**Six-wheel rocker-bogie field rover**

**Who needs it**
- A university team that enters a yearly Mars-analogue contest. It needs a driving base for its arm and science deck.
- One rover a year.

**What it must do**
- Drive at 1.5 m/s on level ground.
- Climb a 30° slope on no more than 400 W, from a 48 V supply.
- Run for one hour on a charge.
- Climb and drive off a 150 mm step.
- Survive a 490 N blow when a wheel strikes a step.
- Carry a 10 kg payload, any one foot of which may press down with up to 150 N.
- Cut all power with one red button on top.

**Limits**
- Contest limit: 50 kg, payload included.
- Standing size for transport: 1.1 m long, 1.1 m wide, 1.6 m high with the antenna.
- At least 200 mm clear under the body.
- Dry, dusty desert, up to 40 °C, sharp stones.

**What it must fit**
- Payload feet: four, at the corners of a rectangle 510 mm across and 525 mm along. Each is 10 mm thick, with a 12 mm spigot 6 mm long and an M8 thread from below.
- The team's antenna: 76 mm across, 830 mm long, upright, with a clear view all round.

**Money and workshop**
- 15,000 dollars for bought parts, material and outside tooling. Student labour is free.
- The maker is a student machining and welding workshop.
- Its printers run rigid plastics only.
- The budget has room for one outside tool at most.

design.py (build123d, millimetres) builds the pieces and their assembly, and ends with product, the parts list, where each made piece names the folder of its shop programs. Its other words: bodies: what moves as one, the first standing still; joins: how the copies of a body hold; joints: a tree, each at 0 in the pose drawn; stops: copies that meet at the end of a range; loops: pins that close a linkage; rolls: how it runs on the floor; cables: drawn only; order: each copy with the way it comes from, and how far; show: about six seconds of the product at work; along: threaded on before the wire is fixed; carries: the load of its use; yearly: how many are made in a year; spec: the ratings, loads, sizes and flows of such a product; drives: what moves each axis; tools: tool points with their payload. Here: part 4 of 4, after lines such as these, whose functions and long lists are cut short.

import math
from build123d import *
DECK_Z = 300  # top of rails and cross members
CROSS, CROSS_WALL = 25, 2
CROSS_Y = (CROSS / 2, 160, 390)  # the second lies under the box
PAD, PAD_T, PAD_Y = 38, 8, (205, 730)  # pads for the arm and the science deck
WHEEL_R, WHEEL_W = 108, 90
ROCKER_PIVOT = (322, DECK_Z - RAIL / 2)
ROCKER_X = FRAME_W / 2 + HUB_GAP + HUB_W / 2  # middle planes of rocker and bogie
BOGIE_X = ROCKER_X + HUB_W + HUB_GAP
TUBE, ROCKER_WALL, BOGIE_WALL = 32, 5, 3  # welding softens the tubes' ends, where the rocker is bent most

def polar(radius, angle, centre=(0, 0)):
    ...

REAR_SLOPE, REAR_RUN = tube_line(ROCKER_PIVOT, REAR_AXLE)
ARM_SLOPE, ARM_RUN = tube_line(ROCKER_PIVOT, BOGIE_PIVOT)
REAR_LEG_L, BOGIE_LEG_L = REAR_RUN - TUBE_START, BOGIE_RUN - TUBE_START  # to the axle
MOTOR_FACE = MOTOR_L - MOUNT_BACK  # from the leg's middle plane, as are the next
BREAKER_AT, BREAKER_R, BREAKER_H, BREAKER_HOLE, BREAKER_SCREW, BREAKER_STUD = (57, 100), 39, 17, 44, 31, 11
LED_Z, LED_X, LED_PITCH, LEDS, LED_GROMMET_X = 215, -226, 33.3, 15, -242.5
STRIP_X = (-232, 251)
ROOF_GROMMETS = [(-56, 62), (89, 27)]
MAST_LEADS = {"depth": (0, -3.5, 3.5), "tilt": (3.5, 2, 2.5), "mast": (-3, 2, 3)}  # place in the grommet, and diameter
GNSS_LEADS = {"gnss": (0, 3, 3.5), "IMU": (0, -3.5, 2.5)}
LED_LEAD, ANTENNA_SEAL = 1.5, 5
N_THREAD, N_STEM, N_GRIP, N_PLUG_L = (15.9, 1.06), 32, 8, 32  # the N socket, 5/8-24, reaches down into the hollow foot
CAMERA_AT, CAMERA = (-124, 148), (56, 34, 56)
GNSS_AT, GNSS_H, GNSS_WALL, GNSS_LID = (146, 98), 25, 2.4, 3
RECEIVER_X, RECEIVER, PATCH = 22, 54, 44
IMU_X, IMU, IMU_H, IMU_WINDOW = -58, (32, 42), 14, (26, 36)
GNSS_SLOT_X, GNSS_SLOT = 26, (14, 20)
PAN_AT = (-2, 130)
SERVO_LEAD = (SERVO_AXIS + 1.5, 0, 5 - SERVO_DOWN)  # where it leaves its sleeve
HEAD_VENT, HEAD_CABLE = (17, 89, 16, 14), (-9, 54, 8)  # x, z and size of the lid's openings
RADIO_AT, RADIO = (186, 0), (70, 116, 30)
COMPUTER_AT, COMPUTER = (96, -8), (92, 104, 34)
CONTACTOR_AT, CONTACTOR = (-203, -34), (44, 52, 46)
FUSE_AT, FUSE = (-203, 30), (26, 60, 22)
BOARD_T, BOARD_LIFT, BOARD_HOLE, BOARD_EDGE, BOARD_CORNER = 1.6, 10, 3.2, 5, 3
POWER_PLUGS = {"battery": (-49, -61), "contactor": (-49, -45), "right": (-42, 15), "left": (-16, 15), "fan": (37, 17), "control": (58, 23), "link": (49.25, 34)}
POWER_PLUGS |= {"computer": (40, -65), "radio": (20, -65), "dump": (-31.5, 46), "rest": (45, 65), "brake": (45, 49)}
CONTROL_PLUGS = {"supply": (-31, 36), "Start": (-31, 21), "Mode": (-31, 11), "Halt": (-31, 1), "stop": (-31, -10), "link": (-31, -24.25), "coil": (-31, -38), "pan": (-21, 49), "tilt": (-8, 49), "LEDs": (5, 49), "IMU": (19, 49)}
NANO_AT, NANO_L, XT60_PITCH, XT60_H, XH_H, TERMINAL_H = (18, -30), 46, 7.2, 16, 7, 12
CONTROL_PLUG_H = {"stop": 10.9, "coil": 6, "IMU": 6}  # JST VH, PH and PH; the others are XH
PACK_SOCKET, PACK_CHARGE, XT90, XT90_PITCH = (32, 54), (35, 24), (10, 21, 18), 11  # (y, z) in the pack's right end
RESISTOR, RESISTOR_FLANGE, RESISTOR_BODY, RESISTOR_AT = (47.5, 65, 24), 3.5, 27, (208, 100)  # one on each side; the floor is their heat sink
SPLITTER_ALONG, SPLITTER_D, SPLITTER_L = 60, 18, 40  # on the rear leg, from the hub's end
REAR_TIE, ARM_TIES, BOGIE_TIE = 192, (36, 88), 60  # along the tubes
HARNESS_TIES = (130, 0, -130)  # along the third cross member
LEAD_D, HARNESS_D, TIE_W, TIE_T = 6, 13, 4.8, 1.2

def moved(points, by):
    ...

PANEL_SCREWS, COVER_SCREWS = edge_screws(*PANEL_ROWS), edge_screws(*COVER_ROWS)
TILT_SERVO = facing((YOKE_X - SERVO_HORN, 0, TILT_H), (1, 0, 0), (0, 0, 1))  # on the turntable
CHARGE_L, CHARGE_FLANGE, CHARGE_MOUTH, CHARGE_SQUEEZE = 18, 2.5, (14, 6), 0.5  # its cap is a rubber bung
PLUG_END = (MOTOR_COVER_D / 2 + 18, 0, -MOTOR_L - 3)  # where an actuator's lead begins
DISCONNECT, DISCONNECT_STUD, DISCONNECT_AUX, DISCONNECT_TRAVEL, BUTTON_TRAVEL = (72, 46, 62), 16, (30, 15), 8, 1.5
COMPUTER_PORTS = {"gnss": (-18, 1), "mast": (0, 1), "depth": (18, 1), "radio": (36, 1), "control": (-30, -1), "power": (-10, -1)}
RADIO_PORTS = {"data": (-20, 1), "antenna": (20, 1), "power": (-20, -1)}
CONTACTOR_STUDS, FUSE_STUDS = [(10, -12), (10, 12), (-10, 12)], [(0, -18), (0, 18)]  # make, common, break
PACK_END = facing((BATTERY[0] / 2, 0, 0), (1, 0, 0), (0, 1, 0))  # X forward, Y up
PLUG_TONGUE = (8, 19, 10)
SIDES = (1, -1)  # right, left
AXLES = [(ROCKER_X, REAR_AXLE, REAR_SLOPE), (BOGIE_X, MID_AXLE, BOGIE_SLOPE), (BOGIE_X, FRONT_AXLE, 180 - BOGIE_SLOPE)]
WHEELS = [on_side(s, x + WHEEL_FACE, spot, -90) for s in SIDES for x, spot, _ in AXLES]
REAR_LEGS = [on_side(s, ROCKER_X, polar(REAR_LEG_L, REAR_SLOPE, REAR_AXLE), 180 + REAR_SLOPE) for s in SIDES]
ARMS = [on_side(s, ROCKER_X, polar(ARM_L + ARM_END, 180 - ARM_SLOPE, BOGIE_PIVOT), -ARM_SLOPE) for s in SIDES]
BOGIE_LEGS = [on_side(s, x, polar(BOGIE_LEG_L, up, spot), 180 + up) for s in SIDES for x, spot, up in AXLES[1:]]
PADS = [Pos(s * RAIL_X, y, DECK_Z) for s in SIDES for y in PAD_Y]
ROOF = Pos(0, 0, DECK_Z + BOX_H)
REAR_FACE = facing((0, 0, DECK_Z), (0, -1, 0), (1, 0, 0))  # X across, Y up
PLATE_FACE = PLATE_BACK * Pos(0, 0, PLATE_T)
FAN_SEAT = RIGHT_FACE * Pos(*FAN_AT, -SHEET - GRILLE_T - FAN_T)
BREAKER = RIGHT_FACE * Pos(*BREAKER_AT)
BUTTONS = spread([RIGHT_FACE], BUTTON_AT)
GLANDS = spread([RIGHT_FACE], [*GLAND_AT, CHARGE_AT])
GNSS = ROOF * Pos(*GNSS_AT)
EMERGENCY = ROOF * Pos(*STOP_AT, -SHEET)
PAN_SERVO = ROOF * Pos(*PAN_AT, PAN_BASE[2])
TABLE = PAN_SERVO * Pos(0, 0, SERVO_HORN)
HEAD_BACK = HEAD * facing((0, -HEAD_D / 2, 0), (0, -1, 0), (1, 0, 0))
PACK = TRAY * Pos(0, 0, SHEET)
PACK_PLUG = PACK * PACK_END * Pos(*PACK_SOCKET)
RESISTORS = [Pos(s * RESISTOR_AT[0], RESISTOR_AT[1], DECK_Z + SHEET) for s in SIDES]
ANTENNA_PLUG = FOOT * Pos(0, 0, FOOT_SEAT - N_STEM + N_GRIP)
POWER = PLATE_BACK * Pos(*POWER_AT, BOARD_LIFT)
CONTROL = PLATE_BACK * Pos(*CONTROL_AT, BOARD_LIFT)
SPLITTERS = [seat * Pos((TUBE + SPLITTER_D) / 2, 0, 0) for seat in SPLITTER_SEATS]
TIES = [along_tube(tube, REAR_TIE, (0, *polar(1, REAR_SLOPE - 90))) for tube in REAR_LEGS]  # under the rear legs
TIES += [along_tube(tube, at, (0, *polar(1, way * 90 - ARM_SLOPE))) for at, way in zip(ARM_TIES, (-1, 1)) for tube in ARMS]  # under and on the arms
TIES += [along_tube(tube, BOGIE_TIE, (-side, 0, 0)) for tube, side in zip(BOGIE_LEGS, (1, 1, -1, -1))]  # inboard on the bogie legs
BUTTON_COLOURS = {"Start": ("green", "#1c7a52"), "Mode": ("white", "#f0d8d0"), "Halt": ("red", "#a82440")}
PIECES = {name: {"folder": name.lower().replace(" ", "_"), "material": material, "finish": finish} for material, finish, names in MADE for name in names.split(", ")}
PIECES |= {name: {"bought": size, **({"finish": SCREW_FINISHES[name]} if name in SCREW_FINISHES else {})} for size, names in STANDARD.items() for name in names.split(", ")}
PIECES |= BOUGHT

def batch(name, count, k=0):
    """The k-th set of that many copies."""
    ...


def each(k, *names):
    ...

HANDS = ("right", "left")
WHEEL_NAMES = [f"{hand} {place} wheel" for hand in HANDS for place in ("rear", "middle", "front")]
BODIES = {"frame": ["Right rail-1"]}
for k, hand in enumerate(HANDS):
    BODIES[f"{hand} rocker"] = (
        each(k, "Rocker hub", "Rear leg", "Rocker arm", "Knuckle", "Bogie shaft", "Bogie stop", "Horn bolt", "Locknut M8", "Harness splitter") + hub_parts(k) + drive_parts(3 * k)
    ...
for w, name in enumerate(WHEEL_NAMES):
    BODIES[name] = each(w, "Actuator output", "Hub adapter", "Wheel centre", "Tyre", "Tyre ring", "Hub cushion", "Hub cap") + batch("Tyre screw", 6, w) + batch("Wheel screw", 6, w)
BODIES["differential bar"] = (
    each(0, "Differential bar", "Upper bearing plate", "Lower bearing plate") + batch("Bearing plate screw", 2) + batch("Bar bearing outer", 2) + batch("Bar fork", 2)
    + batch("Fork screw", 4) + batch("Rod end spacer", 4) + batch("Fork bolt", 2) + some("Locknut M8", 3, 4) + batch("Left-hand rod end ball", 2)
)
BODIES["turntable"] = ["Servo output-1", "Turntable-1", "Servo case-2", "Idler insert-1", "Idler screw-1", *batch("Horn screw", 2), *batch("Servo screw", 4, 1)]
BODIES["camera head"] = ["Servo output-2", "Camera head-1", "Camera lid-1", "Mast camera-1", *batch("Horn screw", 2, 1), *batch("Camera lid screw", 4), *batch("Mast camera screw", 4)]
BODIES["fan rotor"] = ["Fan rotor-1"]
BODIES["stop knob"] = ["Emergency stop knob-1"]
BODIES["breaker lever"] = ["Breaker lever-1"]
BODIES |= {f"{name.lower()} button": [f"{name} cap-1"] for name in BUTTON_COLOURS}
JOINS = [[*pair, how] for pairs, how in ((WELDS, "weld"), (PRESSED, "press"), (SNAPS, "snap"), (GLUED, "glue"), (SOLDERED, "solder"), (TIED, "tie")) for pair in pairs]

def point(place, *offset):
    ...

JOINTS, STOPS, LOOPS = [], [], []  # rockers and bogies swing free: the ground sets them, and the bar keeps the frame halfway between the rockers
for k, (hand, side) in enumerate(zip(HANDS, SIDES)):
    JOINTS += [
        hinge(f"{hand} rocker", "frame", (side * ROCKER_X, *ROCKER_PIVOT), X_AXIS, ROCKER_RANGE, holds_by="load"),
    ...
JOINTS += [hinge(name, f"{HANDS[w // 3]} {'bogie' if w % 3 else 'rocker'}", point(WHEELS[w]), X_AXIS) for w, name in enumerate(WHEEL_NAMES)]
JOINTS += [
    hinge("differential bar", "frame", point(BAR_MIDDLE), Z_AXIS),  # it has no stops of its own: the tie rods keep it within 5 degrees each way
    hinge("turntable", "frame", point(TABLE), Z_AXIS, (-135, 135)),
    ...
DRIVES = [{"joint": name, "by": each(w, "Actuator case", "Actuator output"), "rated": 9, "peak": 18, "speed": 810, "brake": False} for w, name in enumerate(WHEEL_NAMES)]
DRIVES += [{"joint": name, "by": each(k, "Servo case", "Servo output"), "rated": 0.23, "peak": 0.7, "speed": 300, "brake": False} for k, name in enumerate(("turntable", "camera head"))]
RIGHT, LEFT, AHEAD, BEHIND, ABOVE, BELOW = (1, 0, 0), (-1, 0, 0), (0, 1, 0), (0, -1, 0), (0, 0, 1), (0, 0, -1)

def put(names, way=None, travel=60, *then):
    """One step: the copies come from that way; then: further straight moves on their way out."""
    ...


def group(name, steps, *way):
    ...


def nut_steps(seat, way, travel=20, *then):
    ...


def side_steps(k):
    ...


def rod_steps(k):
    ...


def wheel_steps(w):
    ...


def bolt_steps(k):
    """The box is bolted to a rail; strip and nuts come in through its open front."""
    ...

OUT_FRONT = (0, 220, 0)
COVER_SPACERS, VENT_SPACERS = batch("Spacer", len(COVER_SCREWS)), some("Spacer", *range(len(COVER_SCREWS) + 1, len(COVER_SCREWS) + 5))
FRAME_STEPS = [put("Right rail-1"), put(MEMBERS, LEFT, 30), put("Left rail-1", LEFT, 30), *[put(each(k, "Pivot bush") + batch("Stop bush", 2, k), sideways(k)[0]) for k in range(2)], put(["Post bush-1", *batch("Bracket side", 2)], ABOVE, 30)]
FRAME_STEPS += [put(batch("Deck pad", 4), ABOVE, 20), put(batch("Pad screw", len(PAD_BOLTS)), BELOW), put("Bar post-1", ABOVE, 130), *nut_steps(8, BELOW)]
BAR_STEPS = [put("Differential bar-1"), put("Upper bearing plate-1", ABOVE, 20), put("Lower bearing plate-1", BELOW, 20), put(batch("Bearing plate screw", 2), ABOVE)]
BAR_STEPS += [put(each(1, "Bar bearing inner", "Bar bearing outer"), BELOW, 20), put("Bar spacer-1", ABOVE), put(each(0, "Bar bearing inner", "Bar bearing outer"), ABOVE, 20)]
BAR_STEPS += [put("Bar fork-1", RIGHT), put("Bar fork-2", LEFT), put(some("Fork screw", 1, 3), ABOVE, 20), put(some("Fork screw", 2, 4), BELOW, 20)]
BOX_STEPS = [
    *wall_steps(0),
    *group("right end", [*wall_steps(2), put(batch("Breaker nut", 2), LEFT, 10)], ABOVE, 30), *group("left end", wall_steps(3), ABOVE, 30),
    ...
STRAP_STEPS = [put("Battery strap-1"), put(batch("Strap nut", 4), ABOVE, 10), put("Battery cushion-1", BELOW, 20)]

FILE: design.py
ORDER = [
    *FRAME_STEPS, *side_steps(0), *side_steps(1),
    *group("bar", BAR_STEPS, ABOVE, 90), put("Top spacer-1", ABOVE, 40), put("Bracket top-1", ABOVE, 30), put(batch("Bracket screw", 4), ABOVE, 20), *nut_steps(9, ABOVE),
    *rod_steps(0), *rod_steps(1), *[step for w in range(6) for step in wheel_steps(w)],
    *group("box", BOX_STEPS, ABOVE, 30), *bolt_steps(0), *bolt_steps(1),
    put(batch("Harness splitter", 2), ABOVE, 30), {"put": batch("Splitter tie", 4) + batch("Cable tie", len(TIES)) + batch("Harness tie", len(HARNESS_TIES)), "in_place": "tied"},
    put(each(0, "Dump resistor", "Brake resistor"), ABOVE, 25, OUT_FRONT), put(batch("Resistor screw", 8), BELOW, 20), put(batch("Locknut M4", 8, 1), ABOVE, 30, OUT_FRONT),
    put("Battery tray-1", ABOVE, 25, OUT_FRONT), put("Battery-1", ABOVE, 25, OUT_FRONT), *group("battery strap", STRAP_STEPS, ABOVE, 25, OUT_FRONT), put(batch("Strap screw", 4), BELOW, 20), put("Battery plug-1", RIGHT, 15, OUT_FRONT),
    *group("cover", [put("Front cover-1"), put("Cover gasket-1", BEHIND, 10), put(COVER_SPACERS, BEHIND, 10)], AHEAD, 5, (0, 0, 320)), put(batch("Cover screw", len(COVER_SCREWS)), AHEAD, 12),
]


# ---------------------------------------------------------------- cables
BLACK, RED, PALE = "black rubber", "#b0201c rubber", "#b9bcc0 rubber"
BEND = 3.2  # radius, in diameters
_ = None


def through(body, at, heading):
    return [body, [round(c, 2) for c in at], [round(c, 3) for c in Vector(heading).normalized()]]


def laid(body, radius, *corners):
    """Straight runs with round bends. In a corner, _ keeps a coordinate and ... takes that of the last point."""
    points = [Vector(corners[0])]
    for corner in corners[1:]:
        points.append(Vector(*[old if new is None else last if new is ... else new for new, old, last in zip(corner, points[-1], corners[-1])]))
    way = [through(body, points[0], points[1] - points[0])]
    for before, corner, after in zip(points, points[1:], points[2:]):
        into, out = (corner - before).normalized(), (after - corner).normalized()
        cut = radius * math.tan(math.radians(into.get_angle(out)) / 2)
        way += [through(body, corner - into * cut, into), through(body, corner + out * cut, out)]
    way.append(through(body, points[-1], points[-1] - points[-2]))
    return [stop for stop, following in zip(way, way[1:]) if math.dist(stop[1], following[1]) > 1] + way[-1:]


def draped(body, *points):
    """A smooth line through the points."""
    points = [Vector(p) for p in points]
    runs = [(b - a).normalized() for a, b in zip(points, points[1:])]
    return [through(body, p, a + b) for p, a, b in zip(points, runs[:1] + runs, runs + runs[-1:])]


def cable(d, finish, way):
    return {"d": d, "finish": finish, "through": way}


def wire(d, finish, *corners):
    return cable(d, finish, laid("frame", BEND * d, *corners))


def port(at, size, u, edge):
    """The floor of a socket in the upper or lower edge of a unit on the equipment plate."""
    return point(PLATE_FACE, at[0] + u, at[1] + edge * (size[1] / 2 - 5), size[2] - 12)


def power_plug(name, height=XH_H, shift=0):
    u, v = POWER_PLUGS[name]
    return point(POWER, u + shift, v, BOARD_T + height)


def along_leg(side, x, start, heading, *spots):
    """Points round a tube, each as (distance along it, angle from its top toward outboard, radius)."""
    top = heading + (90 if math.cos(math.radians(heading)) > 0 else -90)
    return [(side * (x + out), *polar(up, top, polar(at, heading, start))) for at, turn, r in spots for up, out in [polar(r, turn)]]


def drive_leads(k):
    """From the splitter to the three actuators of one side, with a loop across the bogie's pivot that keeps outboard of the tie rod."""
    side, rocker, bogie = SIDES[k], f"{HANDS[k]} rocker", f"{HANDS[k]} bogie"
    lying, high, plug_r, plug_at = (TUBE + LEAD_D) / 2 + 0.2, (TUBE + SPLITTER_D) / 2, -MOTOR_FACE - PLUG_END[2], PLUG_END[0]
    low_end, high_end = SPLITTER_ALONG + SPLITTER_L / 2, SPLITTER_ALONG - SPLITTER_L / 2

    def tied(at, turn, reach=5):
        return [(at + way * reach, turn, lying) for way in (-1, 1)]

    def leg_points(*spots):
        return along_leg(side, ROCKER_X, point(REAR_LEGS[k])[1:], 180 + REAR_SLOPE, *spots)

    def arm_points(*spots):
        return along_leg(side, ROCKER_X, point(ARMS[k])[1:], -ARM_SLOPE, *spots)

    def by_pivot(*spots):
        return [(side * (ROCKER_X + out), ROCKER_PIVOT[0] + y, ROCKER_PIVOT[1] + z) for out, y, z in spots]

    def to_plug(length):
        return [(length - plug_at - 14, -90, plug_r), (length - plug_at, -90, plug_r)]

    def bogie_points(n, *spots):
        return along_leg(side, BOGIE_X, point(BOGIE_LEGS[2 * k + n])[1:], 180 + AXLES[n + 1][2], *spots)

    rear = leg_points((low_end - 4, 18, 26), (90, 46, 26), (109, 95, 23), (130, 148, 21), (158, 178, 20), *tied(REAR_TIE, 180), (REAR_TIE + 18, 184, 20), (246, 230, 22), *to_plug(REAR_LEG_L))
    under = leg_points((high_end + 6, 18, 26), (34, 46, 26), (17, 95, 30), (-2, 142, 39)) + by_pivot((5, 0, -32), (0, 30, -28)) + arm_points(*tied(ARM_TIES[0], 180))
    over = leg_points((high_end, 0, high), (high_end - 6, 1, high), (18, 10, 27), (-2, 34, 32)) + by_pivot((24, -10, 37), (24, 16, 38)) + arm_points((30, 28, 28), (64, 0, 21), *tied(ARM_TIES[1], 0))
    turn_back = laid(bogie, 3.1 * LEAD_D, *bogie_points(0, (BOGIE_TIE, -90, 57), (34, -90, 57), (34, -90, lying), (BOGIE_TIE + 5, -90, lying)))
    ways = [
        draped(rocker, *rear),
        draped(rocker, *under, *by_pivot((-1, 83, -39), (-3, 88, -56), (-9, 83, -84))) + turn_back + draped(bogie, *bogie_points(0, *to_plug(BOGIE_LEG_L))),
        draped(rocker, *over, *by_pivot((6, 150, -16), (15, 185, -8))) + draped(bogie, *by_pivot((15, 256, -24), (17, 275, -66)), *bogie_points(1, *tied(BOGIE_TIE, -90), *to_plug(BOGIE_LEG_L))),
    ]
    return [cable(LEAD_D, BLACK, way) for way in ways]


def harness(k, name, inside, *outside):
    """From the power board through a gland to the splitter on a rocker."""
    start, mouth, seat = power_plug(name, XT60_H), point(GLANDS[1 - k], 0, 0, 27), point(SPLITTERS[k], SPLITTER_D / 2, 0, 0)
    way = laid("frame", BEND * HARNESS_D, start, (_, 100, _), (inside, ..., ...), mouth) + draped("frame", mouth, *outside)[1:]
    return cable(HARNESS_D, BLACK, way + [through(f"{HANDS[k]} rocker", seat, (0, -0.5, -0.85))])


COMPUTER_PORT = {name: port(COMPUTER_AT, COMPUTER, *at) for name, at in COMPUTER_PORTS.items()}
RADIO_PORT = {name: port(RADIO_AT, RADIO, *at) for name, at in RADIO_PORTS.items()}
CONTROL_PLUG = {name: point(CONTROL, *at, BOARD_T + CONTROL_PLUG_H.get(name, XH_H)) for name, at in CONTROL_PLUGS.items()}
PACK_POLE = [point(PACK_PLUG, 0, s * XT90_PITCH / 2, XT90[2]) for s in (1, -1)]  # plus and minus
RESISTOR_LEAD = [point(place, 0, RESISTOR[1] / 2, RESISTOR[2] / 2) for place in RESISTORS]
FUSE_STUD = [point(PLATE_FACE, *at, FUSE[2] + 10) for at in moved(FUSE_STUDS, FUSE_AT)]

CONTACTOR_STUD = [point(PLATE_FACE, *at, CONTACTOR[2] + 10) for at in moved(CONTACTOR_STUDS, CONTACTOR_AT)]
BREAKER_POLE = [point(BREAKER, s * BREAKER_STUD, 0, -22) for s in (-1, 1)]
STOP_POLE = [point(EMERGENCY, s * DISCONNECT_STUD, DISCONNECT[1] / 2 + 14, -44) for s in (1, -1)]
BORE = {name: (at[0] + x, at[1] + y) for at, leads in zip(ROOF_GROMMETS, (MAST_LEADS, GNSS_LEADS)) for name, (x, y, _d) in leads.items()}
TILT_LEAD = point(TABLE * TILT_SERVO, *SERVO_LEAD)
HARNESS_RUN = (CROSS_Y[2] - (CROSS + HARNESS_D) / 2 - 0.2, DECK_Z - CROSS / 2)
SLOT_X = GNSS_AT[0] + GNSS_SLOT_X

# Supply rails
#   48 V, 48 A peak: battery plug, 60 A fuse, 50 A breaker, emergency stop, power board, contactor, and a 30 A fuse for each side.
#   48 V, 1.5 A: from ahead of the contactor, through a 5 A fuse, to the power board's two converters.
#   12 V, 3 A: first converter; computer and radio.
#   12 V, 3 A: second converter; fan, precharge relay and control board, which switches the coils of relay and contactor.
#   5 V, 3 A: converter on the control board; servos and LED strip.
#   5 V, 0.2 A: the controller's own regulator; CAN chips and inertial unit.
#   54.6 V, 10 A: a charger on the capped socket in the right end feeds the pack's own charge input.
# Starting and stopping
#   Start: the relay fills the drives' bus through 6.8 ohm and the contactor's break contact. The controller reads bus and pack,
#   closes the contactor within 2 V, and lets the relay go. A bus that is live before that shows a welded contact.
#   Halt, or a lost radio link: the drives ramp down and hold, and the contactor stays in.
#   Emergency stop: it cuts all rails, and its auxiliary contact opens the contactor's coil.
#   Whenever the contactor is out, its break contact and the resting relay put the brake resistor across the drives.
#   From 56.5 V a chopper, fed by the bus itself, switches in the dump resistor (390 W); while it works, a descent is slowed to 100 W.
# Loads
#   Six actuators, 8 A peak each, with their own driver and encoder: power and CAN in the harness, splitter and lead of their side.
#   The CAN bus runs from the control board over the power board into both harnesses; the front actuators end it with 120 ohm.
#   A TVS array guards it where it leaves the control board.
#   Pan and tilt servo, LED strip, inertial unit, three buttons, stop contact and coil: each has its lead and plug on the control board.
#   Plugs there that differ in their pin-out differ in series or pin count.
#   Depth camera, mast camera, satellite receiver and controller: USB leads to the computer. Radio: Ethernet, and coax to the antenna.
CABLES = [
    wire(4.5, RED, PACK_POLE[0], (186, _, _), (190, 100, 372), (..., 80, ...), FUSE_STUD[0]),
    wire(4.5, RED, FUSE_STUD[1], (_, 66, _), (234, _, 440), (_, ..., ...), BREAKER_POLE[0]),
    # to the emergency stop and back the wires lie side by side and low, so that their fields cancel at the compass
    wire(4.5, RED, BREAKER_POLE[1], (232, _, _), (222, 108, 403), (10.5, _, _), (_, _, 486), (..., _, ...), STOP_POLE[0]),
    wire(4.5, RED, STOP_POLE[1], (_, 108, _), (5.5, _, 486), (_, _, 398), (176, _, _), (_, _, ...), (..., 76, _), power_plug("battery", XT60_H, -XT60_PITCH / 2)),
    wire(4.5, RED, CONTACTOR_STUD[0], (_, 88, _), (..., _, ...), power_plug("contactor", XT60_H, -XT60_PITCH / 2)),
    wire(4.5, RED, CONTACTOR_STUD[1], (_, 94, _), (..., _, ...), power_plug("contactor", XT60_H, XT60_PITCH / 2)),
    wire(4.5, BLACK, PACK_POLE[1], (186, _, _), (176, 112, 336), (..., 92, ...), power_plug("battery", XT60_H, XT60_PITCH / 2)),
    wire(4.5, RED, CONTACTOR_STUD[2], (_, 88, _), (_, _, ...), (..., _, _), power_plug("rest", XT60_H, -XT60_PITCH / 2)),
    wire(7, BLACK, power_plug("brake", XT60_H), (_, 80, _), (_, _, 396), (-170, _, _), (..., 158, _), (_, _, ...), RESISTOR_LEAD[1]),
    wire(5, BLACK, power_plug("dump", TERMINAL_H), (_, 56, _), (176, 60, _), (196, 122, 441), (..., 156, _), (_, _, ...), RESISTOR_LEAD[0]),
    wire(5, BLACK, point(GLANDS[2], 0, 0, -CHARGE_L), (230, _, _), (195, ..., _), (_, _, ...), point(PACK * PACK_END, *PACK_CHARGE, -PLUG_TONGUE[2])),
    wire(2.5, BLACK, CONTROL_PLUG["coil"], (_, ..., _), (_, _, 330), (..., _, _), port(CONTACTOR_AT, CONTACTOR, 0, -1)),
    wire(2.5, BLACK, point(EMERGENCY, *DISCONNECT_AUX, -DISCONNECT[2] - 6), (_, _, 410), (..., _, ...), CONTROL_PLUG["stop"]),
    wire(3.5, BLACK, power_plug("computer", TERMINAL_H), (_, 57, _), (_, _, 316), (-40, _, _), (..., ..., _), COMPUTER_PORT["power"]),
    wire(3.5, BLACK, power_plug("radio", TERMINAL_H), (_, 57, _), (_, _, 311), (-120, _, _), (..., ..., _), RADIO_PORT["power"]),
    wire(3, BLACK, power_plug("control"), (_, 48, _), (..., _, ...), CONTROL_PLUG["supply"]),
    wire(3, BLACK, power_plug("link"), (_, 48, _), (..., _, ...), CONTROL_PLUG["link"]),
    wire(2.5, BLACK, point(FAN_SEAT, -9, 0, 0), (228, _, _), (_, _, 476), (84, _, _), (..., _, ...), power_plug("fan")),
    *[wire(3, BLACK, point(place, 0, 0, -24), (236 - 6 * k, _, _), (_, _, 432 - 5 * k), (..., _, _), (_, 70, ...), CONTROL_PLUG[name]) for k, (name, place) in enumerate(zip(BUTTON_COLOURS, BUTTONS))],
    wire(3, PALE, point(CONTROL, NANO_AT[0], NANO_AT[1] - NANO_L / 2, BOARD_T + 6), (_, _, 330), (..., ..., _), COMPUTER_PORT["control"]),
    wire(4.5, PALE, COMPUTER_PORT["radio"], (_, _, 485), (..., ..., _), RADIO_PORT["data"]),
    wire(5, BLACK, point(ANTENNA_PLUG, 0, 0, -N_PLUG_L), (_, _, 497), (..., ..., _), RADIO_PORT["antenna"]),
    wire(LED_LEAD, BLACK, point(REAR_FACE, STRIP_X[0], LED_Z, 1), (_, -9, _), (LED_GROMMET_X, _, _), (_, 12, _), (_, _, 484), (..., _, _), (_, 46, _), (_, _, ...), CONTROL_PLUG["LEDs"]),
    wire(2.5, BLACK, point(PAN_SERVO, *SERVO_LEAD), (..., _, _), (_, _, ...), CONTROL_PLUG["pan"]),
    wire(3.5, BLACK, point(ROOF, CAMERA_AT[0] + CAMERA[0] / 2 - 4, CAMERA_AT[1], 18), (-80, _, _), (_, BORE["depth"][1], _), (*BORE["depth"], _), (_, _, 525), (..., ..., 505), COMPUTER_PORT["depth"]),
    wire(3.5, BLACK, point(GNSS, RECEIVER_X, 3 - RECEIVER / 2, GNSS_WALL + 11), (SLOT_X - 3, BORE["gnss"][1], 574), (*BORE["gnss"], _), (_, _, 489), (..., ..., _), COMPUTER_PORT["gnss"]),
    wire(2.5, BLACK, point(GNSS, IMU_X + IMU[0] / 2 - 3, 0, GNSS_WALL + 9.5), (122, _, _), (_, 56, 578), (SLOT_X + 3, _, _), (_, BORE["IMU"][1], _), (*BORE["IMU"], 572), (_, _, 484), (20, _, _), (..., _, 474), (_, 50, _), (_, _, ...), CONTROL_PLUG["IMU"]),
    # the tilt servo's lead hangs in a loop of 200, of which a full pan takes up 155
    cable(2.5, BLACK, laid("turntable", 8, TILT_LEAD, (_, _, TILT_LEAD[2] + 8), (_, PAN_AT[1] - 16, _), (_, _, 628))
          + laid("frame", 10, (-14, 108, 608), (-22, 104, 596), (-52, 106, 600), (-88, 102, 626), (-98, 76, 622), (*BORE["tilt"], 604), (_, _, ...), (..., _, _), CONTROL_PLUG["tilt"])),
    cable(3, PALE, draped("camera head", *[point(HEAD_BACK, *HEAD_CABLE[:2], out) for out in (-9, 4)]) + laid("frame", 10, (-36, 97, 592), (-44, _, 564), (-66, 90, _), (-64, 80, 584), (*BORE["mast"], _), (_, _, 510), (..., ..., 490), COMPUTER_PORT["mast"])),
    harness(0, "right", 200, (352, 165, 488), (365, 215, 478), (362, 262, 450), (348, 288, 410)),
    # the left harness crosses below the pads, tied to the back of the third cross member
    harness(1, "left", 170, (344, 168, 523), (335, 232, 488), (300, 290, 440), (250, 335, 378), (212, 362, 318), *[(x, *HARNESS_RUN) for x in (160, *HARNESS_TIES, -140)], (-190, 350, 300), (-220, 312, 330), (-252, 278, 348), (-286, 248, 336)),
    *drive_leads(0),
    *drive_leads(1),
]

product = {
    "name": "Six-wheel rocker-bogie rover",
    "yearly": 1,  # a student team builds one for each year's contest
    "pieces": PIECES,
    "bodies": BODIES,
    "joins": JOINS,
    "joints": JOINTS,
    "stops": STOPS,
    "loops": LOOPS,
    "drives": DRIVES,
    "rolls": {"along": [0, 1, 0], "wheels": [[name, *each(w, "Tyre")] for w, name in enumerate(WHEEL_NAMES)]},
    "tools": [{"on": "Deck pad-1", "at": list(point(PADS[0], 0, 0, PAD_T)), "payload_kg": 10}],  # the payload's datum is the pilot of the right rear pad; its front feet slide in under the bar
    "carries": [{"on": batch("Deck pad", 4), "newtons": 150}],
    "cables": CABLES,
    "order": ORDER,
    "show": [
        {"move": {"roll": 350}, "seconds": 1.3},
        {"move": {"roll": 550, "right rocker": 8, "right bogie": 8, "left bogie": 18}, "seconds": 1},
        {"move": {"roll": 750, "right rocker": -8, "right bogie": 18, "left bogie": -14}, "seconds": 1.1},
        {"move": {"roll": 850, "right rocker": 0, "right bogie": 0, "left bogie": 0, "turntable": 70, "camera head": -25}, "seconds": 0.8},
        {"move": {"turntable": -70, "camera head": 20}, "seconds": 0.9},
        {"move": {"roll": 0, "turntable": 0, "camera head": 0}, "seconds": 1.5},
    ],
    "spec": {
        "grams": 31500,
        "size": [932, 966, 1562],
        "volts": 48,
        "watts": 400,  # on a 30 degree climb
        "run_hours": 1,
        "loads": [{"on": "Tyre-3", "newtons": 490, "way": [0, -1, 0], "at": list(point(WHEELS[2], 0, 0, WHEEL_W / 2))}],  # a wheel strikes a step
    },
}
